**Product**
A folding octocopter (eight-rotor drone) frame, 1125 mm across the motors, with landing legs. It is sold wired, with motors, speed controllers and flight controller. Battery, propellers and camera are the buyer's.

**Who needs it**
Two-person aerial camera crews who travel by car and set up on grass or gravel.

**Goals**
- Stripped of battery, propellers and camera, it folds to stand in a 600 x 450 x 650 mm case.
- One person makes it ready without tools or loose parts.
- The legs leave the camera's view in flight within 10 s, and come down on loss of signal.
- At least 340 mm of free height for the camera below the battery.

**Mass and loads**
- 4.9 kg as sold; 10 kg at take-off, with a 2.5 kg battery and a 2 kg camera.
- Bears twice full thrust: 50 N at each motor.
- Bears a 3 g landing at 10 kg, with a sideways force of 0.3 of the vertical.

**Must fit**
- 16-inch propellers.
- Stock 41 mm motors: M3 holes at 19 and 25 mm, 25 A peak, 150 g.
- Speed controllers, 50 x 25 x 9 mm.
- Six-cell 22.2 V packs, 190 to 220 mm long, 90 wide, 65 high; 4,440 W at peak.
- Camera gimbals that hang on two 12 mm rails, 155 mm apart.

**Environment**
Dry weather, wet grass and dust.

**Volume and cost**
- 1,000 a year.
- Works cost below 1,400 euros, bought electronics included.

**Shop and suppliers**
A general light-engineering firm with machining, sheet work, welding and assembly. It has regular suppliers of castings, forgings, extrusions, pressings, plastic and rubber mouldings, springs, circuit boards and surface treatment. It doesn't work composites; those would be bought in finished.

---

**What the loads come to**

Full thrust is 25 N a rotor; a hover at 10 kg takes 12.3 N. The hinges lie on a 164 mm radius, so each motor is 398.5 mm from its hinge. Twice full thrust gives 50 x 0.3985 = 20 N m there.

A 3 g landing puts 147 N on each leg, with 44 N sideways. The skid stands 106 mm outside its pivot, on ground 473 mm below it: 147 x 0.106 + 44 x 0.473 = 36 N m.

**Which way eight arms fold**

Arms that swing flat lose. Turned square to its radius, a 398 mm arm still reaches √(164² + 398²) = 430 mm from the middle, and the case allows 300. Plug-in arms pack well, but leave eight loose pieces. The arms therefore fold down like an umbrella.

They go to 101 degrees. At 90 the motor shafts would stand 226 mm from the middle; at 101 an arm's widest point is the hinge's horn, at 201 mm. The mounts then hang as close as 86 mm to the middle, where each arm's sector is 36 mm to a side. A mount takes 25.

Neighbouring motors are 1125 x sin 22.5° = 430.5 mm apart, which leaves 24 mm between 16-inch propellers.

**Aluminium or carbon**

Carbon is the lighter choice, but it would be bought cut and drilled. For the cost aim the model has 7075-T6 sheet and tube, which we saw, rout and drill ourselves. The price is about 0.7 kg, too much for the mass aim, so carbon must replace it.

The arm tube is 25 mm with a 0.8 mm wall. At the sleeve's mouth it sees 50 x 358.5 / 357 = 50 MPa, and the motor rises about 2.4 mm. A 1 mm wall would add 0.12 kg over eight arms. The leg tube has the same section: 36,000 / 357 = 101 MPa, taking the pivot's full moment.

**A hinge whose latch doesn't carry thrust**

A latch in the thrust's path would need to be large, and its wear would tilt the rotor. Here thrust presses the round end of the root sleeve against the bracket's face. That face bears about 28 mm above the pin, so the pin takes 20 / 0.028 = 710 N. That is 29 MPa in double shear, and an estimated 200 MPa in bending.

The latch holds only the arm's weight, about 1 N m, or 3 in a hard landing. A lever on the top plate turns a zinc cam, whose skirt passes in front of a hook on the sleeve. The skirt is eccentric and draws the arm onto its stop. A ball plunger clicks at both ends of the quarter turn.

A squeezed polyurethane washer brakes a falling arm and keeps a folded one past plumb. Its friction is estimated at 0.7 N m; gravity asks for about 0.12.

Brackets and sleeves are sawn from extruded profiles, then machined. At 8,000 of each a year this saves milling their side outlines.

**Motor mounts**

Eight mounts a frame also pay for moulds, so body and cap are glass-filled nylon rather than milled. They clamp the tube, and a peg in the tube's key hole keeps the motor upright. The 2 mm motor plate lies on the cap's lugs and two front pads, clear of the deck, so its rear screws help to close the clamp.

The speed controller lies in the mount, in a hollow that is open below, where the propeller's air cools it. Between the centre plates, eight of them would lie out of that air. Two supply leads and one signal lead pass each hinge.

**Legs that lift, and still take a landing**

A motor on the pivot would have to hold 36 N m. An actuator beside the strut, on a 40 mm lever, would take 900 N through its thread and hang in view. We put a 12 mm gearmotor and an M4 screw in a flat housing under the plate.

A brass nut 10 mm above the pivot swings the leg 76 degrees by a fork, from 13 degrees off plumb to almost level. The motor's 0.038 N m pulls the nut with about 86 N; the leg's weight asks for 56 at most. The screw locks itself.

For landing, the nut runs on out of the fork and over a land on the socket, 12.5 mm from the pivot. The load is 36 / 0.0125 = 2,880 N, straight through the nut into the housing's slots, and none of it runs along the screw. On the land it makes 2,880 / (3.87 x 12.8) = 58 MPa.

The travel is 20.3 mm, or 29 turns, which takes 7.9 s at 220 rpm. Two microswitches end the stroke.

**Centre, battery and camera**

Two 335 mm plates leave 40 mm clear above the power board. The gap takes the upright power plugs, 24 mm high, and the bend of their leads. The power board lies on the lower plate and replaces a loom for 4,440 / 22.2 = 200 A.

Four hangers carry the gimbal rails in rubber, and the battery plate 102 mm down. The rear battery stop slides 30 mm for the range of packs. The plate is notched for the folded arms and for the gimbal's hooks.

The power board's laminate is 1.6 mm thick; 2 mm would add 61 g. Each hanger has one large window above its rail and one below. Four small ones would leave 34 g more in the set, and together the two would put even a carbon frame at 5.0 kg. A 3 g landing pushes each hanger sideways with about 10 N, which bends the strips beside the windows with 20 MPa.

**Bought parts and wiring**

Motors, speed and flight controllers, gearmotors, switches, bushes, plungers and connectors are bought. Each arm has a 60 A plug for its 25 A. Its leads run through a rubber sleeve in the hinge and then inside the tube, with 30 mm of slack behind the hinge. A nylon sleeve keeps them off the cross screw.

The 8 mm battery plugs are male and female, so the pack can't be reversed. The leg controller's live plug has six ways and can't enter a five-way leg port.

**Assembly and service**

Board, brackets and posts go on the lower plate, then retracts and legs, leg controller, tray and flight controller. The finished arms are pinned in and plugged up. The top plate closes the frame with its latches and 22 screws. Windows in it lie over the arm plugs, and holes let a key reach the retracts' screws.

**Check against the brief**

- Motor diagonal 1125 mm: met.
- Case: met, at 544 x 408 x 550 mm over buffers and latch levers, legs down.
- Camera height 340 mm: met, with 384 under the tray's screw heads.
- Mass as sold, 4.9 kg: missed. The budget is 3,420 + 8 x 176 + 40 = 4,868 g; the aluminium build is estimated at 5.3 kg without its cables, which add about 0.3. The plates and tubes must be bought in as finished carbon, their strength and joints worked out afresh and a frame weighed: 5.6 - 0.7 = 4.9 kg, with next to nothing to spare. This change isn't in the model yet: it still has the aluminium plates and tubes.
- Take-off at 10 kg: missed. 5.6 + 2.5 + 2 = 10.1 kg, before the eight propellers. Carbon makes it 9.4, to be weighed with propellers on.
- Propellers, motors, speed controllers, packs and rails: met. There are 24 mm between propellers, motor holes at 19 and 25 mm, and 28 mm between the mount's bosses for the controller. Packs have stops 190 to 220 mm apart, 123 mm between hangers and 92 mm of height. The 12 mm rails lie 155 mm apart.
- Twice full thrust: to be tested. Tube and pin stay well below the 500 and 1,080 MPa at which their metals yield; the bracket is estimated at 73 MPa, of 240.
- 3 g landing: to be tested, above all the nylon tee and the socket. Before that, the brass nut and the 5 mm leg pivot must be worked out in bending: each takes over 2,700 N.
- Legs within 10 s: 7.9 s at rated speed, to be timed under load. Lowering on loss of signal: to be tested.
- Ready without tools or loose parts: met for arms and legs, open for the buyer's propellers. They come off for the case, and the motors take them on M3 screws: tool-free hubs have still to be agreed with the buyer.
- 4,440 W: to be tested for the board's heating. Its copper thickness isn't set yet, and must first be worked out for 200 A.
- Dust and wet grass: to be tested. The retract's slots are open to grit and need covers, which the model lacks.
- Cost: not costed. Extruded profiles and moulded mounts serve it; the carbon will add to it. The whole frame must be priced against the 1,400 euros before carbon is ordered.

Two further hazards stay open. The main and arm leads have no fuse, as on any multicopter: a main fuse that opened in flight would stop all eight rotors. A short there can start a fire, so rubber boots, caps and grommets guard the leads; whether that is enough has still to be tested. The battery plug is the only isolator: after plugging in, the flight controller must hold the rotors still until the pilot arms them, which is to be tested without propellers.

design.py (build123d, millimetres) builds the pieces and their assembly, and ends with product, the parts list, where each made piece names the folder of its shop programs. Part 1 of 3:

FILE: design.py
"""Folding octocopter frame, 1125 mm over the motors, standing on its legs with the arms folded. The nose is toward -y."""

import math

from build123d import *


STRUCTURE = "aluminium 7075-T6"  # every plate and tube that bears load: the shop works no carbon, and this is as stiff and as strong, 72 GPa and 500 MPa
LAMINATE = "phenolic laminate"
CLEAR_M3, CLEAR_M25 = 3.4, 2.9
LEAD_IN = 0.4

# ---- Legs, from the floor up
TUBE_D, TUBE_WALL = 25, 0.8
LEG_TUBE_L = 425
SPLAY, LEG_SWING = 13, 76
LEG_X, PIVOT_DOWN = 152, 17  # the pivot: from the middle, and under the lower plate
SKID_D, SKID_WALL, SKID_L = 16, 1, 400
BUFFER_D, BUFFER_RING_D, BUFFER_L, BUFFER_RING_L, BUFFER_END, BUFFER_GRIP = 22, 28, 28, 10, 4, 0.8
BUFFER_GROOVES, BUFFER_GROOVE_W = [(BUFFER_RING_D, 1), (BUFFER_D, 8.5), (BUFFER_D, -9.5)], 1.2  # on which diameter, and where
TEE_SEAT, TEE_H, TEE_COLLAR_H, TEE_L, TEE_WALL, TEE_COLLAR = 15, 40, 10, 56, 2.5, 1
TEE_HIGH, TEE_LOW = 12.5, 10
TEE_BOSSES = [(-17.5, 33, TEE_HIGH), (17.5, 33, TEE_HIGH), (-19, 14.5, TEE_LOW), (19, 14.5, TEE_LOW), (0, 0, TEE_LOW)]  # along the skid, along the leg, height
TEE_BOSS_D, TEE_WEB = 7.5, 2.5
LEG_KEY = 10  # from each end of the leg's tube to the cross hole that squares the skid
CLAMP_GAP = 0.3  # each half of a split clamp stops short of the tube's axis
SOCKET_SEAT = 31  # from the pivot to the tube's end
LEG_L = SOCKET_SEAT + LEG_TUBE_L + TEE_SEAT
PIVOT_Z = BUFFER_RING_D / 2 + LEG_L * math.cos(math.radians(SPLAY))

# ---- Centre
ARMS, DIAGONAL, PLATE_D = 8, 1125, 335
ARM_AT = [-112.5 + k * 360 / ARMS for k in range(ARMS)]
RED_ARMS = 2
LOWER_T, BOARD_T, GAP, TOP_T = 2, 1.6, 40, 2
LOWER_Z = PIVOT_Z + PIVOT_DOWN
BOARD_Z = LOWER_Z + LOWER_T
DECK_Z = BOARD_Z + BOARD_T
TOP_Z = DECK_Z + GAP
PAD_W, RECESS_R, RECESS_W, RIM_CORNER = 44, 156, 68, 4
BOARD_INSET = 1  # the board's edge lies back under each bracket
WINDOW = [(42, 7, 4), (56, 13, 10), (96, 13, 10), (112, 8, 4)]  # half of the opening on each arm's line
CENTRE_HOLE = 8
POST_D, POST_WAIST_D, POST_END, POST_BLEND, POST_TAP = 6, 4, 10, 2, 8.5
RIM_POST_Y, INNER_POST_XY = 148, 53
POSTS = [(0, -RIM_POST_Y), (0, RIM_POST_Y)] + [(i * INNER_POST_XY, j * INNER_POST_XY) for i in (-1, 1) for j in (-1, 1)]

# ---- Arm hinge; x outward and z up from the pivot, with the arm level
FOLD = 101
PIN_UP, FACE = 6, 3.5  # FACE: the stop face, flush with the rim
HINGE_R = PLATE_D / 2 - FACE
ROOF = GAP - PIN_UP
BRACKET_W, BRACKET_GAP = 30, 18
WASHER_T, FRICTION_T, FRICTION_GAP = 0.5, 1.5, 1.1  # the squeezed washer brakes an arm that is let go, and holds it folded
WASHER_D, WASHER_BORE, WASHER_SHANK_D, WASHER_SHANK_L, WASHER_SEAT_D, WASHER_SEAT = 10, 4.3, 5.5, 1.2, 5.3, 1.5  # both washers are captive in the sleeve's head
MOUTH_W, MOUTH_SLOPE = 0.6, 30  # the cheeks' lead-in squeezes the washer as the arm goes in
WAIST_X, FOOT_X, FOOT_TOP, FOOT_BLEND, CROWN_X, CROWN_H, WAIST_TOP = -6, -19, 1, 2, -13, 5, 7
BRIDGE_X = WAIST_X - FOOT_BLEND  # between the cheeks the foot ends flat, behind its blend: the arm's leads hang over this edge
BRACKET = [(FOOT_X, -PIN_UP, 0.5), (FACE, -PIN_UP, 0.5), (FACE, ROOF, 0.5), (CROWN_X, ROOF, 0.5), (CROWN_X, ROOF - CROWN_H, 3),
           (WAIST_X, WAIST_TOP, 3), (WAIST_X, FOOT_TOP, FOOT_BLEND), (FOOT_X, FOOT_TOP, 1)]
FOOT_SCREWS = [(-14, -9), (-14, 9)]
CROWN_SCREWS = [(-3, -12), (-3, 12)]
CROWN_TAP = 8.5
DOWEL_D, DOWEL_L, DOWEL_SEAT, DOWEL_HOLE = 3, 8, 2.98, 3.05  # ISO 2338; they aim the bracket, tie it to its latch and take the thrust's shear
FOOT_DOWELS, CROWN_DOWELS = [(-8.5, -12), (-8.5, 12)], [(-9.5, -12), (-9.5, 12)]
FOOT_DOWEL_DEEP, CROWN_DOWEL_DEEP = DOWEL_L - LOWER_T - BOARD_T + 1, DOWEL_L - TOP_T + 1
PIN_HOLE, PIN_D, PIN_HEAD, PIN_THREAD = 4, 3.97, (7, 3), 6  # the ground f9 shoulder of the pivot screw: 700 N at twice full thrust bend it with 200 MPa
AXIS = 20.5  # the tube's axis
SLEEVE_D, SLEEVE_END, SLEEVE_BORE, ROOT_X, ROOT_BLEND = 28, 40, 25.1, 6, 3.2  # the barrel's round end is the face that stops on the bracket
HEAD_X, HEAD_SHOULDER, HEAD_NECK, HEAD_BLEND = -5.5, 23, 29, 6.5
HEAD_SIDES = (WASHER_T - BRACKET_GAP / 2, BRACKET_GAP / 2 - FRICTION_GAP)
HORN_TOP, HORN_X, HORN_FOOT = 37, -3.5, -8  # the horn ribs the tongue to the barrel
NOTCH_X, NOTCH_W, NOTCH_CORNER = -6.5, 12, 2  # the top plate's rim clears the horn: the arm stops on its bracket alone
TONGUE_X, TONGUE_Z, TONGUE_T, TONGUE_W, HOOK_X, HOOK_TOP = -18, 20, 5.5, 10, -14.5, 29
TONGUE_TOP = TONGUE_Z + TONGUE_T
HOOK_R, HOOK_STOCK, HOOK_LOW = 9, 0.3, TONGUE_TOP + 0.1  # the hook's face is crowned
CHIN_END, CHIN_W = 5.2, SLEEVE_D  # folded, the chin lies on the bracket alone, and falls back before the plates' edges
CHIN = [(x, (FACE - x * math.cos(math.radians(FOLD))) / math.sin(math.radians(FOLD)), 0) for x in (FACE, CHIN_END)]
BLANK_LOW, BLANK_TOP = (AXIS + side * (SLEEVE_D + 1) / 2 for side in (-1, 1))  # the barrel before it is turned
SLEEVE = [(HEAD_X, -FACE, FACE), (FACE, -FACE, FACE), *CHIN, (ROOT_X, BLANK_LOW, 0), (SLEEVE_END, BLANK_LOW, 0), (SLEEVE_END, BLANK_TOP, 0), (ROOT_X, BLANK_TOP, 0),
          (ROOT_X, HORN_TOP, 2), (HORN_X, HORN_TOP, 2), (HORN_FOOT, TONGUE_TOP, 1), (HOOK_X + HOOK_STOCK, TONGUE_TOP, 0.4), (HOOK_X + HOOK_STOCK, HOOK_TOP, 0.4),
          (TONGUE_X, HOOK_TOP, 2), (TONGUE_X, TONGUE_Z, 4), (HEAD_X, TONGUE_Z, 0)]
CABLE_HOLE, CABLE_Z, CABLE_BORE, CABLE_SLEEVE_L = 11, 14, 9, 12
ARM_TUBE_X, ARM_TUBE_L, CROSS_X, CROSS_HOLE = 7, 355, 28, 3.1  # the tube is bonded in its sleeve with epoxy; the cross screw clocks and secures it
CROSS_SLEEVE_D, CROSS_SLEEVE_L, CROSS_SLEEVE_HOLE = 5, 24, 4.9  # nylon, through both walls of the tube: it keeps the leads off the screw
MOTOR_X = DIAGONAL / 2 - HINGE_R

# ---- Latch; from its own axis
LATCH_X, LATCH_TURN = -26, 90
LATCH_HOLE, JOURNAL_D, JOURNAL_FLATS, SPIGOT_H, SPIGOT_DRAFT, RING_GAP = 6.1, 5.9, 4.7, 4.5, 1.2, 1.2
LATCH_HOLE_X = LATCH_X - (LATCH_HOLE - JOURNAL_D) / 2  # the journal bears on the side of its hole that the hook pulls it to
CAM_R, CAM_W, CAM_T, SKIRT_H, SKIRT_LEAD, CAM_DRAFT, SKIRT_DRAFT = 15, 13, 4, 8, 10.7, 2, 1.5
SKIRT_OFF, SKIRT_DRAW = 0.7, 0.03  # the skirt is eccentric: it rises 0.3 at 4 degrees, and draws the arm onto its stop past the pivot's play
SKIRT_R = math.hypot(HOOK_X - HOOK_R - LATCH_X, SKIRT_OFF) + HOOK_R - SKIRT_DRAW - (ROOF - CAM_T - HOOK_TOP) * math.tan(math.radians(SKIRT_DRAFT))
PEG_R, PEG_D, PEG_H, PEG_SLOT = 10.5, 3.2, 1.8, 3.7
RING_BORE, RING_CORD = 6, 1.5  # an O-ring under the lever keeps the cam up against the plate
# The detent's ball drops 1 into the top plate at both ends of the turn: 0.17 N m, and with the ring's drag 10 N at the lever's nose
DETENT_X, DETENT_SEAT, DETENT_SUNK, DETENT_GRIP = 15, 4, 0.2, 0.04
DETENT_D, DETENT_L, DETENT_COLLAR, DETENT_BALL, DETENT_STROKE = 6, 7, (6.5, 1), 5, 1.6
DETENT_NOSE = DETENT_SUNK - DETENT_COLLAR[1]  # from the lever's underside
DETENT_BALL_Z = math.sqrt(DETENT_BALL ** 2 - DETENT_SEAT ** 2) / 2 - RING_GAP
DETENT_IN = DETENT_BALL_Z - DETENT_BALL / 2 - DETENT_NOSE + DETENT_STROKE  # pressed in so far when seated
LEVER_TAIL = [(-20, 6, 0), (-18.5, 4, 0), (-17, 4, 0), (-15, 2, 0), (-13.5, 2, 0), (-12, 0, 0)]
LEVER_SIDE = [*LEVER_TAIL, (22, 0, 0), (22, 5, 2), (11, 13, 4), (3, 13, 10), (-20, 9, 1)]
LEVER_PLAN = [(-20, 4.5, 2), (-4, 6.2, 20), (6, 6.2, 20), (22, 4.5, 2)]
LEVER_CORES = [(-10, 9, 7), (7.5, 4, 9)]  # middle, length, height
LEVER_CORE_W, LEVER_SEAT, LEVER_WELL, LEVER_DRAFT, LEVER_PLAY = 6, 7, 5.4, 2, 0.15

# ---- Motor mount; x outward from the motor's axis, z up from the tube's axis
TUBE_END = ARM_TUBE_X + ARM_TUBE_L - MOTOR_X
CLAMP_X, CLAMP_R, CLAMP_FLAT, CLAMP_COLLAR, CLAMP_COLLAR_L = -77.5, 15, 6.5, 1, 4
CAP_SHOULDER, CAP_NOSE, CAP_NOSE_R = -38, -31, 9
REAR_EAR, MID_EAR, FRONT_EAR = (-72.5, 19), (-36, 19), (24, 18)
EAR_D, BOSS_DOWN, CAP_LUG_D = 8, 7, 9.5
INSERT_D, INSERT_L = 4, 4
DECK_TOP, DECK_T, DECK_X = 3, 2, -30.6
PLATE_Z, PLATE_PAD_D = DECK_TOP + 0.6, 7  # the motor plate lies on two pads and on the cap's lugs, clear of the deck: its rear screws draw the clamp shut
FRAME = [(-38, 14, 0), (-36, 22, 0), (-20, 25, 0), (12, 25, 0), (30, 23, 0), (44, 13, 0)]
FRAME_ROOM = [(-34, 15.2, 0), (-30, 19.7, 0), (-20, 21.7, 0), (12, 21.7, 0), (28.7, 19.8, 0), (40.7, 11.5, 0)]
FRAME_SIDE = [(-45, 10, 0), (-45, -6, 0), (-31.5, -6, 0), (-20, -17, 0), (29, -17, 0), (48, -3, 0), (48, 10, 0)]
NOSE = [(DECK_TOP, [(30, 22.6, 0), (43.7, 12.8, 0)]), (9, [(30.4, 18, 0), (39, 11, 0)])]
NOSE_ROOM = [(DECK_TOP - DECK_T, [(32.2, 16.2, 0), (40.2, 11.2, 0)]), (6.8, [(32.6, 14, 0), (37.4, 10, 0)])]
KEY_X, KEY_D, KEY_HOLE, KEY_H = -56, 4, 4.2, 1.5  # the pegs that clock a mount or a tee on its tube
TUBE_LIP = 1.5  # the ledge that a tube stops on
MOTOR_PLATE_T = 2
MOTOR_PLATE = [(-30.3, 9.3, 2.5), (-40, 17.6, 1.5), (-40, 22.8, 3.5), (-20, 24.6, 20), (12, 24.6, 20), (29.6, 22.4, 3)]
MOTOR_SCREWS = [(-12.5, 0), (12.5, 0), (0, -9.5), (0, 9.5)]  # the 19 x 25 pattern of 41 mm motors
SHAFT_RELIEF, HEAD_RELIEF = 9, 7
LEAD_SLOT_X, LEAD_SLOT_Y, LEAD_SLOT_L, LEAD_SLOT_W = -23, 9, 11, 5.4
PLATE_TOP = PLATE_Z + MOTOR_PLATE_T
BELL_D, BELL_H, BELL_LOW, BELL_CONE, PROP_SEAT_D, PROP_PCD = 46, 31, 4.5, 5, 18, 12
BELL_WINDOW = [(11, 4, 2), (19.5, 7.5, 3)]
STATOR_D, STACK, BASE_D, BASE_H, BEARING_TUBE_D, SHAFT_D, STUB = 41, 14, 36, 4, 16, 4, 5
ESC, ESC_X = (50, 25, 9), -18

# ---- N20 gearmotor
N20_W = 12  # width
N20_H = 10  # thickness over the flats
N20_GEARS = 9  # gearbox length
N20_CAN = 15  # motor length behind the gearbox
N20_BACK = 27  # length behind the front, terminals included
N20_SHAFT = 3  # shaft diameter
N20_FLAT = 2.5  # shaft over its flat
N20_SHAFT_L = 10  # shaft length from the front
N20_BOSS = 4  # boss round the shaft, diameter
N20_BOSS_H = 0.8  # boss height
N20_APART = 9  # the two M1.6 threads, centre to centre

# ---- End switch
MICRO_L = 12.8  # case length
MICRO_H = 6.5  # case height
MICRO_T = 5.8  # case thickness
MICRO_BELOW = 1.5  # mounting holes above the case's foot
MICRO_PITCH = 6.5  # between the mounting holes
MICRO_HOLE = 2  # mounting hole
MICRO_PX = -1.5  # plunger from the middle, along x
MICRO_PD = 1.6  # plunger diameter
MICRO_TX = [-5.08, 0, 5.08]  # terminals along x
MICRO_TERM_W = 1.2  # terminal width
MICRO_TERM_L = 3.5  # terminal length
MICRO_TERM_T = 0.5  # terminal thickness
MICRO_HINGE = (-5.4, 5.3)  # the lever's hinge: along x, and above the holes
MICRO_LEVER = (10.8, 0.3, 3.2)  # length, thickness, width
MICRO_LIFT = 12.5  # the lever's slope at rest; it switches at 5 and may be pressed to 2

# ---- Retract; x outward and z up from the leg's pivot
# The nut swings the leg by its fork, then runs on out of the fork and over the land of the lower prong: the down lock.
# A drifting 3 g landing at 10 kg (36 N m) then goes from the land through the nut's flats into the housing's slots, with 2900 N and 58 MPa, and none of it along the screw.
NUT_Z, NUT_D, NUT_L, NUT_CHAMFER = 10, 8, 35.6, 0.5
NUT_FLATS, NUT_PLAY, SLOT_CORNER = 7, 0.03, 2.2
STRIKER_D, STRIKER_L = 4, 5  # the nut's ends; the rear one works the switches
CRANK = LEG_SWING / 2
NUT_X, LOCK_X = NUT_Z * math.tan(math.radians(CRANK)), 12.5  # the swing's ends, and the locked place
NUT_TRAVEL = LOCK_X + NUT_X
HOUSING_W, HOUSING_NARROW, HOUSING_STEP, HOUSING_BACK, HOUSING_NOSE, HOUSING_LOW, KNUCKLE_LOW, NOSE_LOW = 36, 27, -32, -85, 25, 3, -8, -1
KNUCKLE_ROOT, KNUCKLE_BACK, KNUCKLE_BLEND = -19, -17, 3.2  # the step from the flat case down to the knuckle
HOUSING = [(HOUSING_BACK, HOUSING_LOW, 0), (KNUCKLE_ROOT, HOUSING_LOW, KNUCKLE_BLEND), (KNUCKLE_BACK, KNUCKLE_LOW, 0.5), (5, KNUCKLE_LOW, 5), (11, NOSE_LOW, 7),
           (HOUSING_NOSE, NOSE_LOW, 0), (HOUSING_NOSE, PIVOT_DOWN, 0), (HOUSING_BACK, PIVOT_DOWN, 0)]
HOUSING_BLEND = 6.5
HOUSING_SCREWS = [(x, side * y) for x, y in ((-27.5, 13.5), (-76, 10.2)) for side in (-1, 1)]
HOUSING_TAP = 8.5
FORK_ROOM, WALL_X, WALL_T, WALL_HOLE = 18, -19, 4, 4.6
WEB_X, WEB_LOW, HEEL_ROOM = -11.5, -4.5, -22  # a web joins the cheeks behind the pivot; the socket's heel stops the lowered leg under it
WEB_POCKETS, WEB_POCKET_W, WEB_POCKET_FRONT = [(WALL_X, 3.5), (-16, -0.5)], 18.4, -6  # back and floor
# Lifting the leg pulls the screw onto its ball thrust bearing with 50 N; shooting the lock pushes its clip onto the bush's flange
THRUST_D, THRUST_H, THRUST_WASHER_T = 9, 4, 1.2  # F4-9M
GUIDE_D, GUIDE_L, GUIDE_FLANGE_D, GUIDE_FLANGE_T, END_FLOAT = 8, 4, 12, 2, 0.15
CLIP_GROOVE, CLIP_D, CLIP_T, CLIP_GROOVE_W = 3.2, 7, 0.6, 0.65  # DIN 6799
SCREW_D, SCREW_PITCH, SHANK_D, SCREW_TIP, SCREW_CHAMFER, CENTRE_DEEP = 4, 0.7, 3.97, LOCK_X + NUT_D / 2, 0.6, 1.8
TIP_KEY, TIP_KEY_DEEP, TIP_HOLE_DEEP = 1.5, 2.2, 3.5  # a key from the open nose winds the screw into its nut
HUB_D, HUB_L, HUB_NECK_D, HUB_NECK_L, HUB_BORE, HUB_DEEP, HUB_GRUB = 7, 10, 5.4, 2, 3.02, 7.5, 4
HUB_X = WALL_X - WALL_T - THRUST_H
SCREW_TURN = NUT_TRAVEL / SCREW_PITCH * 360
SCREW_L, THREAD_END, CLIP_AT = SCREW_TIP - HUB_X, -NUT_X - NUT_D / 2 - 2 * SCREW_PITCH - HUB_X, WALL_X + GUIDE_FLANGE_T + END_FLOAT - HUB_X
BAY_BACK, BAY_W, BAY_FLOOR, BAY_CORNER = -82, 14.1, 4.5, 2.2
FLANGE, FLANGE_HOLE, FLANGE_SCREW_HOLE = (14, 2 * (NUT_Z - BAY_FLOOR), 3.5), N20_BOSS + 0.1, 1.8  # pilots the gearmotor, and stands on the bay's floor between its walls
GEARMOTOR_X = HUB_X - HUB_L - 0.5 - FLANGE[2]
GRUB_X = GEARMOTOR_X + FLANGE[2] / 2
# The switches are screwed to the rear cheek and set in their screws' play: each trips 0.25 before the nut's stop, where its lever has 0.25 to spare
SWITCH_Z, SWITCH_PRESS, SWITCH_SCREW, SWITCH_TAP = 5.8, 9, 1.6, 6
SWITCH_SLOPE = math.radians(MICRO_LIFT - SWITCH_PRESS)
SWITCH_OFF = MICRO_HINGE[1] + (NUT_Z - SWITCH_Z - MICRO_HINGE[0]) * math.tan(SWITCH_SLOPE) + (STRIKER_D + MICRO_LEVER[1]) / 2 / math.cos(SWITCH_SLOPE)
SWITCH_X = (LOCK_X + SWITCH_OFF, -NUT_X - SWITCH_OFF)  # down, up
SWITCH_HOLES = [(x, SWITCH_Z + side * MICRO_PITCH / 2) for x in SWITCH_X for side in (-1, 1)]
GUARD_T, GUARD_EDGE, LEAD_HOLE, LEAD_SLEEVE_L = 1.6, 3, 3, 3
PIVOT_D, BUSH_D, BUSH_L = 5, 9, 8  # the bushes are pressed in until the flat punch meets the cheek
PIVOT_PIN_D, GRUB_L, H7 = 4.98, 6, 0.012  # an f7 pin, locked in the socket by a grub screw; the bushes close to H7
SOCKET_D, SOCKET_TOP, SOCKET_END, SOCKET_W = 29, 26, 56, 17.8
LUG_X, LUG_W, LUG_BLEND, LUG_SCREW_X, LUG_SCREWS, SLIT, SLIT_END = -19.5, 12, 5.5, -16, (42, 51), 1.5, (-31.5, -45, 20)
FORK_W, FORK_L, FORK_FLOOR, FORK_SLOT, FORK_GAP, NECK_IN, NECK_OUT, NECK_ROOT = 16, 14.2, 7.5, 5, 8.1, -9, 7, 2.5
LAND_Z, LAND_X = NUT_Z - NUT_FLATS / 2 - NUT_PLAY, (8, 15.2)  # with the leg down
GUSSET_AT, GUSSET_R, PIVOT_GRUB_Y = -25, 12, 5.7  # the face that carries the land: its direction and distance
HEEL_X = -14.5  # the heel lies between the cheeks, flush with them
BRACE_TOP, BRACE_SLOPE = 15, 40  # the clamp's lug runs up into the neck

# ---- Battery tray and payload rails
TRAY_W, TRAY_L, TRAY_T = 190, 275, 1.6
RAIL_D, RAIL_WALL, RAIL_L, RAIL_SPAN, RAIL_DOWN = 12, 0.7, 276, 155, 52
HANGER_H, HANGER_T, HANGER_Y, HANGER_SCREW, HANGER_TAP = 102, 6, 120, 9.5, 8.5
HANGER = [(15, 0, 1), (15, -12, 10), (14, -RAIL_DOWN, 20), (16, -92, 10), (16, -HANGER_H, 1)]
HANGER_WINDOWS = [(-25, 20, 26), (-78, 21, 24)]  # height, width, length
HANGER_CORNER, GROMMET_HOLE, GROMMET_D, GROMMET_LIP, GROMMET_GRIP = 3, 16, 19, 2, 0.4
TRAY_Z = LOWER_Z - HANGER_H - TRAY_T
TRAY_WAIST, TRAY_LOBE = 68, 16  # a gimbal's hooks hang from the rails through the notches
TRAY_RELIEF = 9  # the plate's ends keep so far off the folded arms' tubes
FOLDED_R = HINGE_R + (AXIS + (DECK_Z + PIN_UP - TRAY_Z) * math.cos(math.radians(FOLD))) / math.sin(math.radians(FOLD))  # where those tubes pass the plate
STRAP_X, STRAP_Y, STRAP_SLOT = 50, 55, (5, 28)
STOP_X, STOP_Y, STOP_H, STOP_D, BAR_W = 24, (-128, 82), 15, 6, 8
BATTERY_L = (190, 220)  # the rear bar slides in slots to any of these lengths
STOP_SLOT_Y, STOP_SLOT_L = STOP_Y[0] + BAR_W + sum(BATTERY_L) / 2, BATTERY_L[1] - BATTERY_L[0]
TRAY_HOLE_Y, TRAY_HOLE = -62, 5
GIMBAL_DOWN = 20  # under the battery plate
HANGERS = [(i * RAIL_SPAN / 2, j * HANGER_Y) for i in (-1, 1) for j in (-1, 1)]
HANGER_HOLES = [(x + side * HANGER_SCREW, y) for x, y in HANGERS for side in (-1, 1)]
STOPS = [(i * STOP_X, y) for i in (-1, 1) for y in STOP_Y]

# ---- Electrics
VOLTS, ARM_AMPS = 22.2, 25
XT60_R, XT60_PITCH, XT60_HOLE, XT60_SEAT, XT60_MATED = 60, 7.2, 4.5, 8, 24
SIGNAL_R, PIN_PITCH, SIGNAL_MATED = 88, 2.54, 15
HUB_Y, HUB_WAYS, HUB_WINDOW = -122, 7, (30, 16)
HUB_VIA_Y, HUB_UNDER_Y, HUB_UNDER = -135, -126.5, (30, 25)  # the window under the hub also clears its fuse's via
MAIN_X, MAIN_Y, MAIN_HOLE, MAIN_PAD, MAIN_WINDOW, MAIN_LEAD_D = 13, 34, 6, 20, (54, 28), 8  # 6 AWG; 6 between the pads, and 4 from them to the lower plate
BOOT_D, BOOT_L, BOOT_FLANGE_T, PAD_COVER_D, PAD_CAP_H = 12, 7, 1.5, MAIN_PAD + 2, 4  # boots and caps cover both faces of the pads
DROP_X, DROP_Y, DROP_WINDOW, MAIN_BEND = 9, 124, (40, 22), 3 * MAIN_LEAD_D  # the leads arch between the plates, and drop through the board behind the battery
DROP_HOLE, DROP_L, DROP_LIP_D, DROP_LIP_T = 12, 6, 16, 2  # sleeve grommets, pressed in from above
MAIN_PLUG_DOWN, MAIN_PLUG_LEAN, MAIN_PLUG_D, MAIN_PLUG_L = 10, (-2, -10), 11, 32  # plus and minus hang free on their leads
BULLET_D, BULLET_L, SHROUD_D = 8, 12, 9.6  # 8 mm bullets: plus is the socket and minus the pin, so the battery fits one way only
GEAR_SOCKET_Y, GEAR_HOLE_Y, GEAR_HOLE, GEAR_WINDOW, GEAR_MATED = 78, 96, 10, (14, 36), 8  # the hole passes the feed plug
PLUG_GRIP = 0.04  # what makes a plug stay in its socket
PILOT = (44, 44, 15)  # flight controller
CASE, CASE_WALL, CASE_CORNER, CASE_SPLIT = (47, 32, 9.5), 1.2, 3, 3.9  # leg controller
CARD, CARD_T, LAMP_D, LAMP_L = (43.6, 28.6), 1, 3, 4.5
CARD_SCREWS, CARD_HOLE = [(-16.5, 10), (16.5, -10)], 2.4
PORT_PITCH, PORT_ENDS, PORT_WALL, PORT_H, PORT_DEEP, PORT_BACK, PORT_PLUG_L = 1.25, 4.5, 0.95, 4.2, 4, 0.8, 6  # JST GH
PORT_NOTCH_L, PORT_NOTCH_CORNER = 6, 1  # the lid is open above each plug, so that a finger can press its latch
LEG_WAYS, FEED_WAYS = 5, 6  # the feed plug is the live one, and too wide to enter a leg's port
PORT_W = {ways: (ways - 1) * PORT_PITCH + PORT_ENDS for ways in (LEG_WAYS, FEED_WAYS)}
PORTS = [(CARD[0] / 2, 0, LEG_WAYS), (CARD[1] / 2, -90, FEED_WAYS), (CARD[0] / 2, 180, LEG_WAYS)]  # from the middle, direction, ways


def outline(corners):
    """A face through (u, v, radius) corners."""
    turn = sum(a[0] * b[1] - b[0] * a[1] for a, b in zip(corners, corners[1:] + corners[:1]))
    with BuildSketch() as face:
        Polygon(*[c[:2] for c in (corners if turn > 0 else corners[::-1])], align=None)
        for u, v, radius in corners:
            if radius:
                fillet(face.vertices().sort_by_distance((u, v, 0))[0], radius)
    return face.sketch


def both(half):
    """Half an outline, closed by its mirror image in the u axis."""
    return half + [(u, -v, radius) for u, v, radius in reversed(half)]


def turned(u, v, angle):
    a = math.radians(angle)
    return u * math.cos(a) - v * math.sin(a), u * math.sin(a) + v * math.cos(a)


def pair(place):
    return [(place[0], -place[1]), place]


def round_the_arms(places, radius=0):
    return [turned(radius + x, y, a) for a in ARM_AT for x, y in places]


LOW, HIGH = (Align.CENTER, Align.CENTER, Align.MIN), (Align.CENTER, Align.CENTER, Align.MAX)
FLIP = Rot(180, 0, 0)
TO_X, TO_Y, TO_MINUS_X, TO_MINUS_Y = Rot(0, 90, 0), Rot(-90, 0, 0), Rot(0, -90, 0), Rot(90, 0, 0)  # where a piece's z points
RIM, BOARD_RIM = ([(*turned(r, side * w / 2, a + step), RIM_CORNER) for a in ARM_AT for r, w, step in ((PLATE_D / 2 - inset, PAD_W, 0), (RECESS_R, RECESS_W, 180 / ARMS)) for side in (-1, 1)]
                  for inset in (0, BOARD_INSET))
RETRACT_HOLES = [turned(LEG_X + x, y, a) for a in (0, 180) for x, y in HOUSING_SCREWS]
PLATE_SCREWS = pair(MID_EAR) + pair(FRONT_EAR)
MOUNT_SCREWS = pair(REAR_EAR) + PLATE_SCREWS
LOWER_HOLES = round_the_arms(FOOT_SCREWS, HINGE_R) + POSTS + RETRACT_HOLES + HANGER_HOLES
TOP_HOLES = round_the_arms(CROWN_SCREWS, HINGE_R) + POSTS
LOWER_DOWELS, TOP_DOWELS = round_the_arms(FOOT_DOWELS, HINGE_R), round_the_arms(CROWN_DOWELS, HINGE_R)
DETENT_SEATS = [turned(DETENT_X, 0, a) for a in (0, LATCH_TURN)]
DROPS = [(side * DROP_X, DROP_Y) for side in (1, -1)]
LOWER_WINDOWS = [(HUB_UNDER_Y, HUB_UNDER), (MAIN_Y, MAIN_WINDOW), ((GEAR_SOCKET_Y + GEAR_HOLE_Y) / 2, GEAR_WINDOW), (DROP_Y, DROP_WINDOW)]


# ---------------------------------------------------------------- centre
def peg_track():
    """The quarter-turn slot that ends a latch's travel, about the latch's axis."""
    play = math.degrees((PEG_SLOT - PEG_D) / 2 / PEG_R)
    with BuildSketch() as track:
        SlotArc(Edge.make_circle(PEG_R, start_angle=180 + play, end_angle=180 + LATCH_TURN - play), PEG_SLOT)
    return track.sketch


def make_top_plate():
    with BuildPart() as plate:
        with BuildSketch():
            add(outline(RIM))
            with PolarLocations(0, ARMS, ARM_AT[0]):
                add(outline(both(WINDOW)), mode=Mode.SUBTRACT)
            with PolarLocations(HINGE_R + LATCH_X, ARMS, ARM_AT[0]):
                add(peg_track(), mode=Mode.SUBTRACT)
                with Locations(*DETENT_SEATS):
                    Circle(DETENT_SEAT / 2, mode=Mode.SUBTRACT)
            with PolarLocations(PLATE_D / 2, ARMS, ARM_AT[0]):
                RectangleRounded(2 * (FACE - NOTCH_X), NOTCH_W, NOTCH_CORNER, mode=Mode.SUBTRACT)
            with PolarLocations(HINGE_R + LATCH_HOLE_X, ARMS, ARM_AT[0]):
                Circle(LATCH_HOLE / 2, mode=Mode.SUBTRACT)
            with Locations(*TOP_DOWELS):
                Circle(DOWEL_HOLE / 2, mode=Mode.SUBTRACT)
            with Locations(*pair((0, HUB_Y))):
                RectangleRounded(*HUB_WINDOW, RIM_CORNER, mode=Mode.SUBTRACT)
            Circle(CENTRE_HOLE / 2, mode=Mode.SUBTRACT)
            with Locations(*TOP_HOLES):
                Circle(CLEAR_M3 / 2, mode=Mode.SUBTRACT)
            with Locations(*RETRACT_HOLES):
                Circle(CLEAR_M3 / 2, mode=Mode.SUBTRACT)  # a key reaches the retracts' screws through these
        extrude(amount=TOP_T)
    return plate.part


def make_lower_plate():
    with BuildPart() as plate:
        with BuildSketch():
            add(outline(RIM))
            with PolarLocations(0, ARMS, ARM_AT[0]):
                add(outline(both(WINDOW)), mode=Mode.SUBTRACT)
            for y, size in LOWER_WINDOWS:  # the plate conducts, and keeps off every solder joint and grommet
                with Locations((0, y)):
                    RectangleRounded(*size, RIM_CORNER, mode=Mode.SUBTRACT)
            with Locations(*LOWER_HOLES):
                Circle(CLEAR_M3 / 2, mode=Mode.SUBTRACT)
            with Locations(*LOWER_DOWELS):
                Circle(DOWEL_HOLE / 2, mode=Mode.SUBTRACT)
        extrude(amount=LOWER_T)
    return plate.part


def make_power_board():
    with BuildPart() as board:
        with BuildSketch():
            add(outline(BOARD_RIM))
            with Locations(*LOWER_HOLES, *LOWER_DOWELS):
                Circle(CLEAR_M3 / 2, mode=Mode.SUBTRACT)
            with Locations((-MAIN_X, MAIN_Y), (MAIN_X, MAIN_Y)):
                Circle(MAIN_HOLE / 2, mode=Mode.SUBTRACT)
            with Locations(*round_the_arms(pair((0, XT60_PITCH / 2)), XT60_R)):
                Circle(XT60_HOLE / 2, mode=Mode.SUBTRACT)
            with Locations((0, GEAR_HOLE_Y)):
                Circle(GEAR_HOLE / 2, mode=Mode.SUBTRACT)
            with Locations(*DROPS):
                Circle(DROP_HOLE / 2, mode=Mode.SUBTRACT)
        extrude(amount=BOARD_T)
    return board.part


def make_post():
    end, waist = POST_D / 2, POST_WAIST_D / 2
    with BuildPart() as post:
        with BuildSketch(Plane.XZ):
            Polygon((0, 0), (end, 0), (end, POST_END), (waist, POST_END + POST_BLEND), (waist, GAP - POST_END - POST_BLEND), (end, GAP - POST_END), (end, GAP), (0, GAP), align=None)
        revolve(axis=Axis.Z)
        chamfer(post.edges().filter_by(GeomType.CIRCLE).group_by(Axis.Z)[0] + post.edges().filter_by(GeomType.CIRCLE).group_by(Axis.Z)[-1], LEAD_IN)
        with Locations(Plane.XY.offset(GAP), Plane.XY.reverse()):
            Hole(1.5, POST_TAP)  # M3
    return post.part


# ---------------------------------------------------------------- arm hinge and latch
def make_hinge_bracket():
    with BuildPart() as bracket:
        extrude(Plane.XZ * outline(BRACKET), BRACKET_W / 2, both=True)
        with Locations((BRIDGE_X, 0, -PIN_UP), (FOOT_X, 0, WAIST_TOP - 2)):
            Box(FACE - FOOT_X, BRACKET_GAP, GAP, align=(Align.MIN, Align.CENTER, Align.MIN), mode=Mode.SUBTRACT)  # between the cheeks
        mouth = [(FACE - MOUTH_W / math.tan(math.radians(MOUTH_SLOPE)), BRACKET_GAP / 2, 0), (FACE, BRACKET_GAP / 2 + MOUTH_W, 0)]
        extrude(Plane.XY.offset(-PIN_UP) * outline(both(mouth)), GAP, mode=Mode.SUBTRACT)
        Cylinder(PIN_HOLE / 2, BRACKET_W, rotation=(90, 0, 0), mode=Mode.SUBTRACT)
        with Locations(*[(x, y, ROOF) for x, y in CROWN_DOWELS]):
            Hole(DOWEL_SEAT / 2, CROWN_DOWEL_DEEP)
        with Locations(*[Pos(x, y, -PIN_UP) * FLIP for x, y in FOOT_DOWELS]):
            Hole(DOWEL_SEAT / 2, FOOT_DOWEL_DEEP)
        with Locations(*[(x, y, ROOF) for x, y in CROWN_SCREWS]):
            Hole(1.5, CROWN_TAP)  # M3
        with Locations(*[(x, y, -PIN_UP) for x, y in FOOT_SCREWS]):
            Cylinder(1.5, PIN_UP + FOOT_TOP, align=LOW, mode=Mode.SUBTRACT)  # M3
    return bracket.part


def hook_crown():
    """What is milled off the hook's face."""
    with BuildSketch(Plane.XY.offset(HOOK_LOW)) as waste:
        with Locations((HOOK_X + 1, 0)):
            Rectangle(HOOK_R - 1, TONGUE_W + 1, align=(Align.MAX, Align.CENTER))
        with Locations((HOOK_X - HOOK_R, 0)):
            Circle(HOOK_R, mode=Mode.SUBTRACT)
    return waste.sketch


def head_section():
    """The pivot's lug, which tapers to the horn, seen along the arm."""
    near, far = ([(y, -FACE - 1, 0), (y, HEAD_SHOULDER, 2), (side * TONGUE_W / 2, HEAD_NECK, HEAD_BLEND), (side * TONGUE_W / 2, HORN_TOP + 1, 0)] for y, side in zip(HEAD_SIDES, (-1, 1)))
    return outline(far + near[::-1])


def root_section():
    """The barrel's round with the chin under it and the horn on top, seen along the arm."""
    with BuildSketch() as section:
        with Locations((0, AXIS)):
            Circle(SLEEVE_D / 2)
            Rectangle(CHIN_W, AXIS + PIN_UP, align=(Align.CENTER, Align.MAX))
        Rectangle(TONGUE_W, HORN_TOP + 1, align=(Align.CENTER, Align.MIN))
        fillet(vertices().filter_by_position(Axis.Y, AXIS + 1, HORN_TOP), ROOT_BLEND)
    return section.sketch


def make_root_sleeve():
    with BuildPart() as sleeve:
        with Locations(Pos(ROOT_X, 0, AXIS) * TO_X):
            Cylinder(SLEEVE_D / 2, SLEEVE_END - ROOT_X, align=LOW)  # the turned barrel
        extrude(Plane.YZ.offset(FACE) * root_section(), ROOT_X - FACE)
        extrude(Plane.YZ.offset(HEAD_X) * head_section(), FACE - HEAD_X)
        with Locations((HEAD_X, 0, AXIS)):
            Box(HEAD_X - TONGUE_X, TONGUE_W, GAP, align=(Align.MAX, Align.CENTER, Align.CENTER))
        extrude(Plane.XZ * outline(SLEEVE), BRACKET_W / 2, both=True, mode=Mode.INTERSECT)
        with Locations(Pos(ARM_TUBE_X, 0, AXIS) * TO_X):
            Cylinder(SLEEVE_BORE / 2, SLEEVE_END, align=LOW, mode=Mode.SUBTRACT)  # for 25 tube
        chamfer(sleeve.faces().sort_by(Axis.X)[-1].edges(), LEAD_IN)
        with Locations(Pos(HEAD_X, 0, CABLE_Z) * Rot(0, 90, 0)):
            Cylinder(CABLE_HOLE / 2, ARM_TUBE_X - HEAD_X, align=LOW, mode=Mode.SUBTRACT)
        extrude(hook_crown(), HOOK_TOP - TONGUE_Z, mode=Mode.SUBTRACT)
        with Locations(Pos(0, HEAD_SIDES[0]) * TO_MINUS_Y, Pos(0, HEAD_SIDES[1]) * TO_Y):
            CounterBoreHole(PIN_HOLE / 2, WASHER_SEAT_D / 2, WASHER_SEAT, BRACKET_GAP / 2)
            with Locations((0, 0, -WASHER_SEAT)):
                Cone(0, WASHER_SEAT_D / 2, 0.3 * WASHER_SEAT_D, align=HIGH, mode=Mode.SUBTRACT)  # the drill's point
        with Locations((CROSS_X, 0, AXIS)):
            Cylinder(CROSS_HOLE / 2, BRACKET_W, mode=Mode.SUBTRACT)
    return sleeve.part


def make_latch_cam():
    spigot_z = TOP_T + RING_GAP
    with BuildPart() as cam:
        with BuildSketch():
            Circle(CAM_R)
            Rectangle(2 * CAM_R, CAM_W, mode=Mode.INTERSECT)
            fillet(vertices(), 1)
        extrude(amount=-SKIRT_H, taper=CAM_DRAFT)
        with BuildSketch(Plane.XY.offset(-CAM_T)):
            with Locations((0, -SKIRT_OFF)):
                Circle(SKIRT_R)
            with Locations((SKIRT_LEAD, 0)):
                Rectangle(2 * CAM_R, 2 * CAM_R, align=(Align.MAX, Align.CENTER))  # its straight ends draw the hook in
        extrude(amount=CAM_T - SKIRT_H - 1, taper=-SKIRT_DRAFT, mode=Mode.SUBTRACT)  # leaves the skirt that holds the hook
        Cylinder(JOURNAL_D / 2, spigot_z, align=LOW)
        with BuildSketch(Plane.XY.offset(spigot_z)):
            Circle(JOURNAL_D / 2)
            Rectangle(JOURNAL_D, JOURNAL_FLATS, mode=Mode.INTERSECT)
        extrude(amount=SPIGOT_H, taper=SPIGOT_DRAFT)
        with Locations((-PEG_R, 0)):
            Cylinder(PEG_D / 2, PEG_H, align=LOW)
        Hole(1.25)  # M2.5
    return cam.part


def make_latch_lever():
    height = max(z for _, z, _ in LEVER_SIDE)
    with BuildPart() as lever:
        extrude(outline(both(LEVER_PLAN)), height + 1, taper=LEVER_DRAFT)
        extrude(Plane.XZ * outline(LEVER_SIDE), height, both=True, mode=Mode.INTERSECT)
        for x, length, high in LEVER_CORES:
            with BuildSketch():
                with Locations((x, 0)):
                    RectangleRounded(length, LEVER_CORE_W, 1)
            extrude(amount=high, taper=LEVER_DRAFT, mode=Mode.SUBTRACT)
        with BuildSketch():
            Circle((JOURNAL_D + LEVER_PLAY) / 2)
            Rectangle(2 * JOURNAL_D, JOURNAL_FLATS + LEVER_PLAY, mode=Mode.INTERSECT)
        extrude(amount=SPIGOT_H, taper=SPIGOT_DRAFT, mode=Mode.SUBTRACT)  # keyed on the cam's flats
        with Locations((0, 0, LEVER_SEAT)):
            Cone(LEVER_WELL / 2, LEVER_WELL / 2 + 0.2, height - LEVER_SEAT + 1, align=LOW, mode=Mode.SUBTRACT)
        Cylinder(CLEAR_M25 / 2, height, align=LOW, mode=Mode.SUBTRACT)
        with Locations(Pos(DETENT_X, 0) * FLIP):
            CounterBoreHole((DETENT_D - DETENT_GRIP) / 2, DETENT_COLLAR[0] / 2 + 0.1, DETENT_SUNK, DETENT_NOSE + DETENT_L + 0.2)
    return lever.part


# ---------------------------------------------------------------- tubes
def make_tube(diameter, wall, length):
    with BuildPart() as tube:
        with BuildSketch():
            Circle(diameter / 2)
            Circle(diameter / 2 - wall, mode=Mode.SUBTRACT)
        extrude(amount=length)
    return tube.part


def make_arm_tube():
    with BuildPart() as tube:
        with BuildSketch(Plane.YZ):
            Circle(TUBE_D / 2)
            Circle(TUBE_D / 2 - TUBE_WALL, mode=Mode.SUBTRACT)
        extrude(amount=ARM_TUBE_L)
        with Locations((CROSS_X - ARM_TUBE_X, 0)):
            Hole(CROSS_SLEEVE_HOLE / 2)
        with Locations((MOTOR_X + KEY_X - ARM_TUBE_X, 0)):
            Cylinder(KEY_HOLE / 2, TUBE_D, align=HIGH, mode=Mode.SUBTRACT)
    return tube.part


def make_leg_tube():
    with BuildPart() as tube:
        add(make_tube(TUBE_D, TUBE_WALL, LEG_TUBE_L))
        with Locations(Pos(0, 0, LEG_KEY) * TO_X):
            Cylinder(KEY_HOLE / 2, TUBE_D + 1, mode=Mode.SUBTRACT)  # for the tee's pegs
        with Locations(Pos(0, 0, LEG_TUBE_L - LEG_KEY) * TO_Y):
            Cylinder(CROSS_HOLE / 2, TUBE_D + 1, mode=Mode.SUBTRACT)
    return tube.part


def make_skid_tube():
    with BuildPart() as tube:
        with BuildSketch(Plane.XZ):
            Circle(SKID_D / 2)
            Circle(SKID_D / 2 - SKID_WALL, mode=Mode.SUBTRACT)
        extrude(amount=SKID_L / 2, both=True)
        Cylinder(CROSS_HOLE / 2, SKID_D + 1, rotation=(0, 90, 0), mode=Mode.SUBTRACT)
    return tube.part


def make_payload_rail():
    return make_tube(RAIL_D, RAIL_WALL, RAIL_L)


# ---------------------------------------------------------------- motor mount
def clamp_half(side, stations):
    """The faceted outside of the tube clamp, above (1) or below (-1) the tube, through (x, half width, lean) stations."""
    sections = []
    for x, r, lean in stations:
        flat = r * CLAMP_FLAT / CLAMP_R
        half = [(r, CLAMP_GAP), (r - 0.3, flat), (flat, r)]
        points = [Vector(x + lean * (z - CLAMP_GAP), y, side * z) for y, z in half + [(-y, z) for y, z in reversed(half)]]
        sections.append(Wire.make_polygon(points))
    return Solid.make_loft(sections, ruled=True)


CLAMP_BACK = [(CLAMP_X, CLAMP_R + CLAMP_COLLAR, 0.03), (CLAMP_X + CLAMP_COLLAR_L, CLAMP_R + CLAMP_COLLAR, 0), (CLAMP_X + CLAMP_COLLAR_L + 2, CLAMP_R, 0)]


def ears(places, z, diameter=EAR_D):
    """Round ears that run into the clamp's flank."""
    with BuildSketch(Plane.XY.offset(z)) as sketch:
        for x, y in places:
            with Locations((x, 0)):
                SlotCenterToCenter(2 * y, diameter, rotation=90)
    return sketch.sketch


def cap_room():
    """The seat for 25 tube, and the way for its leads under the cap's nose."""
    with BuildPart() as room:
        with BuildSketch():
            Polygon((CLAMP_X - 40, 0), (CAP_NOSE - 2, 0), (CAP_NOSE - 2.5, CAP_NOSE_R - 1), (TUBE_END, TUBE_D / 2 - TUBE_LIP), (TUBE_END, TUBE_D / 2), (CLAMP_X - 40, TUBE_D / 2), align=None)
        revolve(axis=Axis.X)
    return room.part


def make_mount_cap():
    with BuildPart() as cap:
        add(clamp_half(1, CLAMP_BACK + [(CAP_SHOULDER, CLAMP_R, 0), (CAP_NOSE, CAP_NOSE_R, -0.05)]))
        extrude(ears([REAR_EAR], CLAMP_GAP), PLATE_TOP - CLAMP_GAP, taper=2)
        extrude(ears([MID_EAR], CLAMP_GAP, CAP_LUG_D), PLATE_Z - CLAMP_GAP, taper=2)  # lugs, pressed down by the motor plate
        add(cap_room(), mode=Mode.SUBTRACT)
        with Locations(*pair(REAR_EAR), *pair(MID_EAR)):
            Cylinder(CLEAR_M3 / 2, 2 * CLAMP_R, mode=Mode.SUBTRACT)
    return cap.part


def frame_room():
    """The hollow under the mount's deck and nose, where the speed controller lies."""
    under = DECK_TOP - DECK_T
    with BuildPart() as room:
        extrude(Plane.XY.offset(under) * outline(both(FRAME_ROOM)), -25, taper=-1)
        loft([Plane.XY.offset(z) * outline(both(half)) for z, half in NOSE_ROOM])
        with Locations(*[(x, y, under) for x, y in PLATE_SCREWS]):
            Cone(EAR_D / 2 - 0.2, EAR_D / 2, BOSS_DOWN + under, align=HIGH, mode=Mode.SUBTRACT)
    return room.part

def make_mount_body():
    with BuildPart() as body:
        extrude(Plane.XY.offset(-CLAMP_GAP) * outline(both(FRAME)), -20, taper=3)
        with BuildSketch(Plane.XY.offset(-CLAMP_GAP)):
            add(outline(both(FRAME)))
            with Locations((DECK_X, 0)):
                Rectangle(100, 100, align=(Align.MIN, Align.CENTER), mode=Mode.INTERSECT)
        extrude(amount=DECK_TOP + CLAMP_GAP, taper=2)
        extrude(Plane.XZ * outline(FRAME_SIDE), 30, both=True, mode=Mode.INTERSECT)
        loft([Plane.XY.offset(z) * outline(both(half)) for z, half in NOSE])
        add(clamp_half(-1, CLAMP_BACK + [(TUBE_END + 3, CLAMP_R, 0)]))
        extrude(ears([REAR_EAR, MID_EAR], -CLAMP_GAP), CLAMP_GAP - BOSS_DOWN, taper=2)
        with Locations(*[(x, y, DECK_TOP) for x, y in pair(FRONT_EAR)]):
            Cone(PLATE_PAD_D / 2, PLATE_PAD_D / 2 - 0.1, PLATE_Z - DECK_TOP, align=LOW)
        add(frame_room(), mode=Mode.SUBTRACT)
        with Locations(Pos(TUBE_END, 0) * Rot(0, 90, 0)):
            Cylinder(TUBE_D / 2, 50, align=HIGH, mode=Mode.SUBTRACT)  # for 25 tube
            Cylinder(TUBE_D / 2 - TUBE_LIP, 5, align=LOW, mode=Mode.SUBTRACT)
        with Locations((KEY_X, 0, KEY_H - TUBE_D / 2)):
            Cylinder(KEY_D / 2, KEY_H + 1, align=HIGH)
        with BuildSketch(Plane.XY.offset(DECK_TOP)):
            Circle(SHAFT_RELIEF / 2)
            with Locations(*MOTOR_SCREWS):
                Circle(HEAD_RELIEF / 2)
            with Locations(*pair((LEAD_SLOT_X, LEAD_SLOT_Y))):
                SlotOverall(LEAD_SLOT_L, LEAD_SLOT_W)
        extrude(amount=-DECK_T, mode=Mode.SUBTRACT)
        with Locations(*[(x, y, -BOSS_DOWN) for x, y in MOUNT_SCREWS]):
            Cylinder(CLEAR_M3 / 2, BOSS_DOWN + PLATE_Z, align=LOW, mode=Mode.SUBTRACT)
            Cylinder(INSERT_D / 2, INSERT_L + 1, align=LOW, mode=Mode.SUBTRACT)  # heat-set inserts, from below
    return body.part


def make_motor_plate():
    with BuildPart() as plate:
        with BuildSketch():
            add(outline(both(MOTOR_PLATE)))
            Circle(SHAFT_RELIEF / 2, mode=Mode.SUBTRACT)
            with Locations(*MOTOR_SCREWS, *PLATE_SCREWS):
                Circle(CLEAR_M3 / 2, mode=Mode.SUBTRACT)
            with Locations(*pair((LEAD_SLOT_X, LEAD_SLOT_Y))):
                SlotOverall(LEAD_SLOT_L, LEAD_SLOT_W, mode=Mode.SUBTRACT)
        extrude(amount=MOTOR_PLATE_T)
    return plate.part


def make_motor_base():
    with BuildPart() as base:
        Cylinder(BASE_D / 2, BASE_H, align=LOW)
        chamfer(base.edges().group_by(Axis.Z)[0], 1)
        with Locations(*MOTOR_SCREWS):
            Hole(1.5)  # M3
        with Locations((0, 0, BASE_H)):
            Cylinder(BEARING_TUBE_D / 2, BELL_H - 2 * BASE_H - 2, align=LOW)
        Hole(SHAFT_D / 2 + 0.05)
    return base.part


def make_motor_windings():
    with BuildPart() as stator:
        with BuildSketch(Plane.XY.offset(BELL_LOW + 1)):
            Circle(STATOR_D / 2)
            Circle(BEARING_TUBE_D / 2, mode=Mode.SUBTRACT)
            with PolarLocations(STATOR_D * 0.4, 18):
                Rectangle(STATOR_D / 4, 1.2, mode=Mode.SUBTRACT)  # between the coils
        extrude(amount=STACK + 5)
    return stator.part


def make_motor_bell():
    rim, inside, shoulder = BELL_D / 2, STATOR_D / 2 + 0.3, BELL_H - BELL_CONE
    with BuildPart() as bell:
        with BuildSketch(Plane.XZ):
            Polygon((inside, BELL_LOW), (rim, BELL_LOW), (rim, shoulder - 1), (rim - 1, shoulder), (PROP_SEAT_D / 2, BELL_H - 0.5), (PROP_SEAT_D / 2, BELL_H), (SHAFT_D / 2, BELL_H),
                    (SHAFT_D / 2, shoulder), (PROP_SEAT_D / 2, shoulder), (PROP_SEAT_D / 2, BELL_H - 2), (inside, shoulder - 1.2), align=None)
        revolve(axis=Axis.Z)
        with BuildSketch(Plane.XY.offset(shoulder - 3)):
            with PolarLocations(0, 4):
                add(outline(both(BELL_WINDOW)))  # cooling windows
        extrude(amount=2 * BELL_CONE, mode=Mode.SUBTRACT)
        with Locations((0, 0, BELL_H)), PolarLocations(PROP_PCD / 2, 4, 45):
            Hole(1.5, 4)  # M3 for the propeller's hub
    return bell.part


def make_motor_shaft():
    with BuildPart() as shaft:
        Cylinder(SHAFT_D / 2, BELL_H + STUB, align=LOW)
        chamfer(shaft.edges().filter_by(GeomType.CIRCLE), LEAD_IN)
    return shaft.part


def make_block(size, corner):
    """A shrink-wrapped or cased electronic unit."""
    with BuildPart() as unit:
        Box(*size, align=LOW)
        fillet(unit.edges().filter_by(Axis.Z), corner)
    return unit.part


# ---------------------------------------------------------------- retract and leg
def housing_flank():
    """What is milled off one side of the housing, behind the knuckle."""
    return [(HOUSING_BACK - 10, HOUSING_NARROW / 2, 0), (HOUSING_STEP, HOUSING_NARROW / 2, HOUSING_BLEND), (HOUSING_STEP, HOUSING_W, 0), (HOUSING_BACK - 10, HOUSING_W, 0)]


def motor_bay():
    with BuildSketch() as bay:
        with Locations(((BAY_BACK + WALL_X - WALL_T) / 2, 0)):
            RectangleRounded(WALL_X - WALL_T - BAY_BACK, BAY_W, BAY_CORNER)
    return bay.sketch


def web_pocket(back):
    with BuildSketch() as pocket:
        with Locations(((back + WEB_POCKET_FRONT) / 2, 0)):
            RectangleRounded(WEB_POCKET_FRONT - back, WEB_POCKET_W, BAY_CORNER)
    return pocket.sketch


def nut_slot():
    """Guides the nut, ends its travel and takes the landing."""
    with BuildSketch() as slot:
        with Locations(((LOCK_X - NUT_X) / 2, NUT_Z)):
            RectangleRounded(NUT_TRAVEL + NUT_D, NUT_FLATS + 2 * NUT_PLAY, SLOT_CORNER)
    return slot.sketch


def make_retract_housing():
    top = Plane.XY.offset(PIVOT_DOWN)
    with BuildPart() as housing:
        extrude(Plane.XZ * outline(HOUSING), HOUSING_W / 2, both=True)
        for side in (-1, 1):
            extrude(top * outline([(x, side * y, r) for x, y, r in housing_flank()]), -2 * PIVOT_DOWN, mode=Mode.SUBTRACT)
        with Locations((WEB_X, 0)):
            Box(2 * HOUSING_NOSE, FORK_ROOM, 2 * HOUSING_NOSE, align=(Align.MIN, Align.CENTER, Align.CENTER), mode=Mode.SUBTRACT)
        for back, floor in WEB_POCKETS:
            extrude(top * web_pocket(back), floor - PIVOT_DOWN, mode=Mode.SUBTRACT)
        extrude(Plane.XY.offset(WEB_LOW) * web_pocket(HEEL_ROOM), KNUCKLE_LOW - WEB_LOW, mode=Mode.SUBTRACT)
        extrude(top * motor_bay(), BAY_FLOOR - PIVOT_DOWN, mode=Mode.SUBTRACT)
        extrude(Plane.XZ * nut_slot(), HOUSING_W, both=True, mode=Mode.SUBTRACT)
        for cheek in (Pos(0, HOUSING_W / 2) * TO_Y, Pos(0, -HOUSING_W / 2) * TO_MINUS_Y):
            with Locations(cheek):
                CounterSinkHole(BUSH_D / 2, BUSH_D / 2 + LEAD_IN, HOUSING_W / 2, 90)
            with Locations(*[Pos(x, 0, z) * cheek for x, z in SWITCH_HOLES]):
                Hole(SWITCH_SCREW / 2, SWITCH_TAP)  # M1.6, in both cheeks: one housing serves right and left
        with Locations(Pos(GRUB_X, 0, NUT_Z) * Rot(-90, 0, 0)):
            Cylinder(1.5, HOUSING_W, align=LOW, mode=Mode.SUBTRACT)  # M3, locks the gearmotor's flange
        with Locations(Pos(WALL_X, 0, NUT_Z) * Rot(0, 90, 0)):
            CounterBoreHole(WALL_HOLE / 2, GUIDE_D / 2, GUIDE_L - GUIDE_FLANGE_T + 0.2, WALL_T + 1)
        with Locations(Pos(HOUSING_BACK, 0, NUT_Z) * Rot(0, 90, 0)):
            Cylinder(LEAD_HOLE / 2, BAY_BACK - HOUSING_BACK, align=LOW, mode=Mode.SUBTRACT)
        with Locations(*[(x, y, PIVOT_DOWN) for x, y in HOUSING_SCREWS]):
            Hole(1.5, HOUSING_TAP)  # M3
    return housing.part


def make_lead_screw():
    """Along z from the face that bears on the bearing."""
    r, neck = SHANK_D / 2, HUB_NECK_D / 2
    with BuildPart() as screw:
        with BuildSketch(Plane.XZ):
            Polygon((0, -HUB_L), (neck, -HUB_L), (neck, HUB_NECK_L - HUB_L), (HUB_D / 2, HUB_NECK_L - HUB_L), (HUB_D / 2, 0), (r, 0), (r, SCREW_L - SCREW_CHAMFER),
                    (r - SCREW_CHAMFER, SCREW_L), (0, SCREW_L), align=None)
        revolve(axis=Axis.Z)
        with Locations((0, 0, -HUB_L)):
            Cylinder(HUB_BORE / 2, HUB_DEEP, align=LOW, mode=Mode.SUBTRACT)  # on the gearmotor's 3 mm D shaft
        with Locations((0, 0, SCREW_L)):
            Cone(0, CENTRE_DEEP * math.tan(math.radians(30)), CENTRE_DEEP, align=HIGH, mode=Mode.SUBTRACT)
            Hole(TIP_KEY / 2, TIP_HOLE_DEEP)
        with BuildSketch(Plane.XY.offset(SCREW_L)):
            RegularPolygon(TIP_KEY / 2, 6, major_radius=False)
        extrude(amount=-TIP_KEY_DEEP, mode=Mode.SUBTRACT)
        with BuildSketch(Plane.XY.offset(CLIP_AT + CLIP_T)):
            Circle(SCREW_D)
            Circle(CLIP_GROOVE / 2, mode=Mode.SUBTRACT)
        extrude(amount=-CLIP_GROOVE_W, mode=Mode.SUBTRACT)
        with Locations(Pos(0, 0, HUB_GRUB - HUB_L) * Rot(-90, 0, 0)):
            Cylinder(1, HUB_D, align=LOW, mode=Mode.SUBTRACT)  # M2
    return screw.part


def make_gearmotor_flange():
    with BuildPart() as flange:
        Box(*FLANGE, align=LOW)
        Hole(FLANGE_HOLE / 2)
        with GridLocations(N20_APART, 0, 2, 1):
            Hole(FLANGE_SCREW_HOLE / 2)
    return flange.part


def make_barrel_nut():
    with BuildPart() as nut:
        Cylinder(NUT_D / 2, NUT_L)
        Cylinder(STRIKER_D / 2, NUT_L + 2 * STRIKER_L)
        chamfer([edge for edge in nut.edges().filter_by(GeomType.CIRCLE) if edge.is_closed and (edge.radius > STRIKER_D / 2 + 1 or abs(edge.center().Z) > NUT_L / 2 + 1)], NUT_CHAMFER)
        Box(NUT_D, NUT_FLATS, 2 * NUT_L, mode=Mode.INTERSECT)
        Cylinder(SCREW_D / 2, NUT_D, rotation=(0, 90, 0), mode=Mode.SUBTRACT)  # M4
    return nut.part


def make_switch_guard():
    with BuildPart() as guard:
        with BuildSketch():
            with Locations((sum(SWITCH_X) / 2, SWITCH_Z)):
                RectangleRounded(SWITCH_X[0] - SWITCH_X[1] + 2 * GUARD_EDGE, MICRO_PITCH + 2 * GUARD_EDGE, GUARD_EDGE)
            with Locations(*SWITCH_HOLES):
                Circle(MICRO_HOLE / 2, mode=Mode.SUBTRACT)
        extrude(amount=GUARD_T)
    return guard.part


FORK_AT = 90 - CRANK - SPLAY  # from the socket's x axis
PIVOT_GRUB = Rot(0, SPLAY - GUSSET_AT, 0) * Pos(0, PIVOT_GRUB_Y) * TO_X
SCREW_WAYS = (-SPLAY, -SPLAY - LEG_SWING)  # the lead screw's direction in the socket, with the leg down and up


def socket_side():
    """The neck with its brace and heel, and the fork with its land, seen along the pivot."""
    half, splay, gusset = FORK_W / 2, math.radians(SPLAY), math.radians(GUSSET_AT)
    lowered = lambda x, z, radius: (*turned(x, z, -SPLAY), radius)
    reach = (NECK_IN - turned(0, half, FORK_AT)[0]) / math.cos(math.radians(FORK_AT))
    brace = [(NECK_IN, -BRACE_TOP, NECK_ROOT), (NECK_IN - (SOCKET_TOP - BRACE_TOP) / math.tan(math.radians(BRACE_SLOPE)), -SOCKET_TOP, 0)]
    foot = [(-SOCKET_D, -SOCKET_TOP, 0), (-SOCKET_D, -SOCKET_SEAT, 0), (SOCKET_D, -SOCKET_SEAT, 0), (SOCKET_D, -SOCKET_TOP, 0), (NECK_OUT, -SOCKET_TOP, NECK_ROOT)]
    land = [(NECK_OUT, (GUSSET_R - NECK_OUT * math.cos(gusset - splay)) / math.sin(gusset - splay), 3.5), lowered(LAND_X[1], (GUSSET_R - LAND_X[1] * math.cos(gusset)) / math.sin(gusset), 2),
            lowered(LAND_X[1], LAND_Z, 0.5), lowered(LAND_X[0], LAND_Z, 0)]
    prong = [(*turned(FORK_L, FORK_GAP / 2 - 1, FORK_AT), 0), (*turned(FORK_L, half, FORK_AT), 1), (*turned(reach, half, FORK_AT), 4)]
    on_neck = lambda z: (NECK_IN, (z - NECK_IN * math.sin(splay)) / math.cos(splay), NECK_ROOT)
    heel = [on_neck(WEB_LOW), lowered(HEEL_X, WEB_LOW, 0.5), lowered(HEEL_X, KNUCKLE_LOW, 0.5), on_neck(KNUCKLE_LOW)]
    return brace + foot + land + prong + heel


def socket_section():
    """The barrel with its clamping lug."""
    with BuildSketch() as section:
        Circle(SOCKET_D / 2)
        Rectangle(-LUG_X, LUG_W, align=(Align.MAX, Align.CENTER))
        fillet(vertices().filter_by_position(Axis.X, LUG_X + 1, 0), LUG_BLEND)
        fillet(vertices().filter_by_position(Axis.X, LUG_X - 1, LUG_X + 1), 1)
    return section.sketch
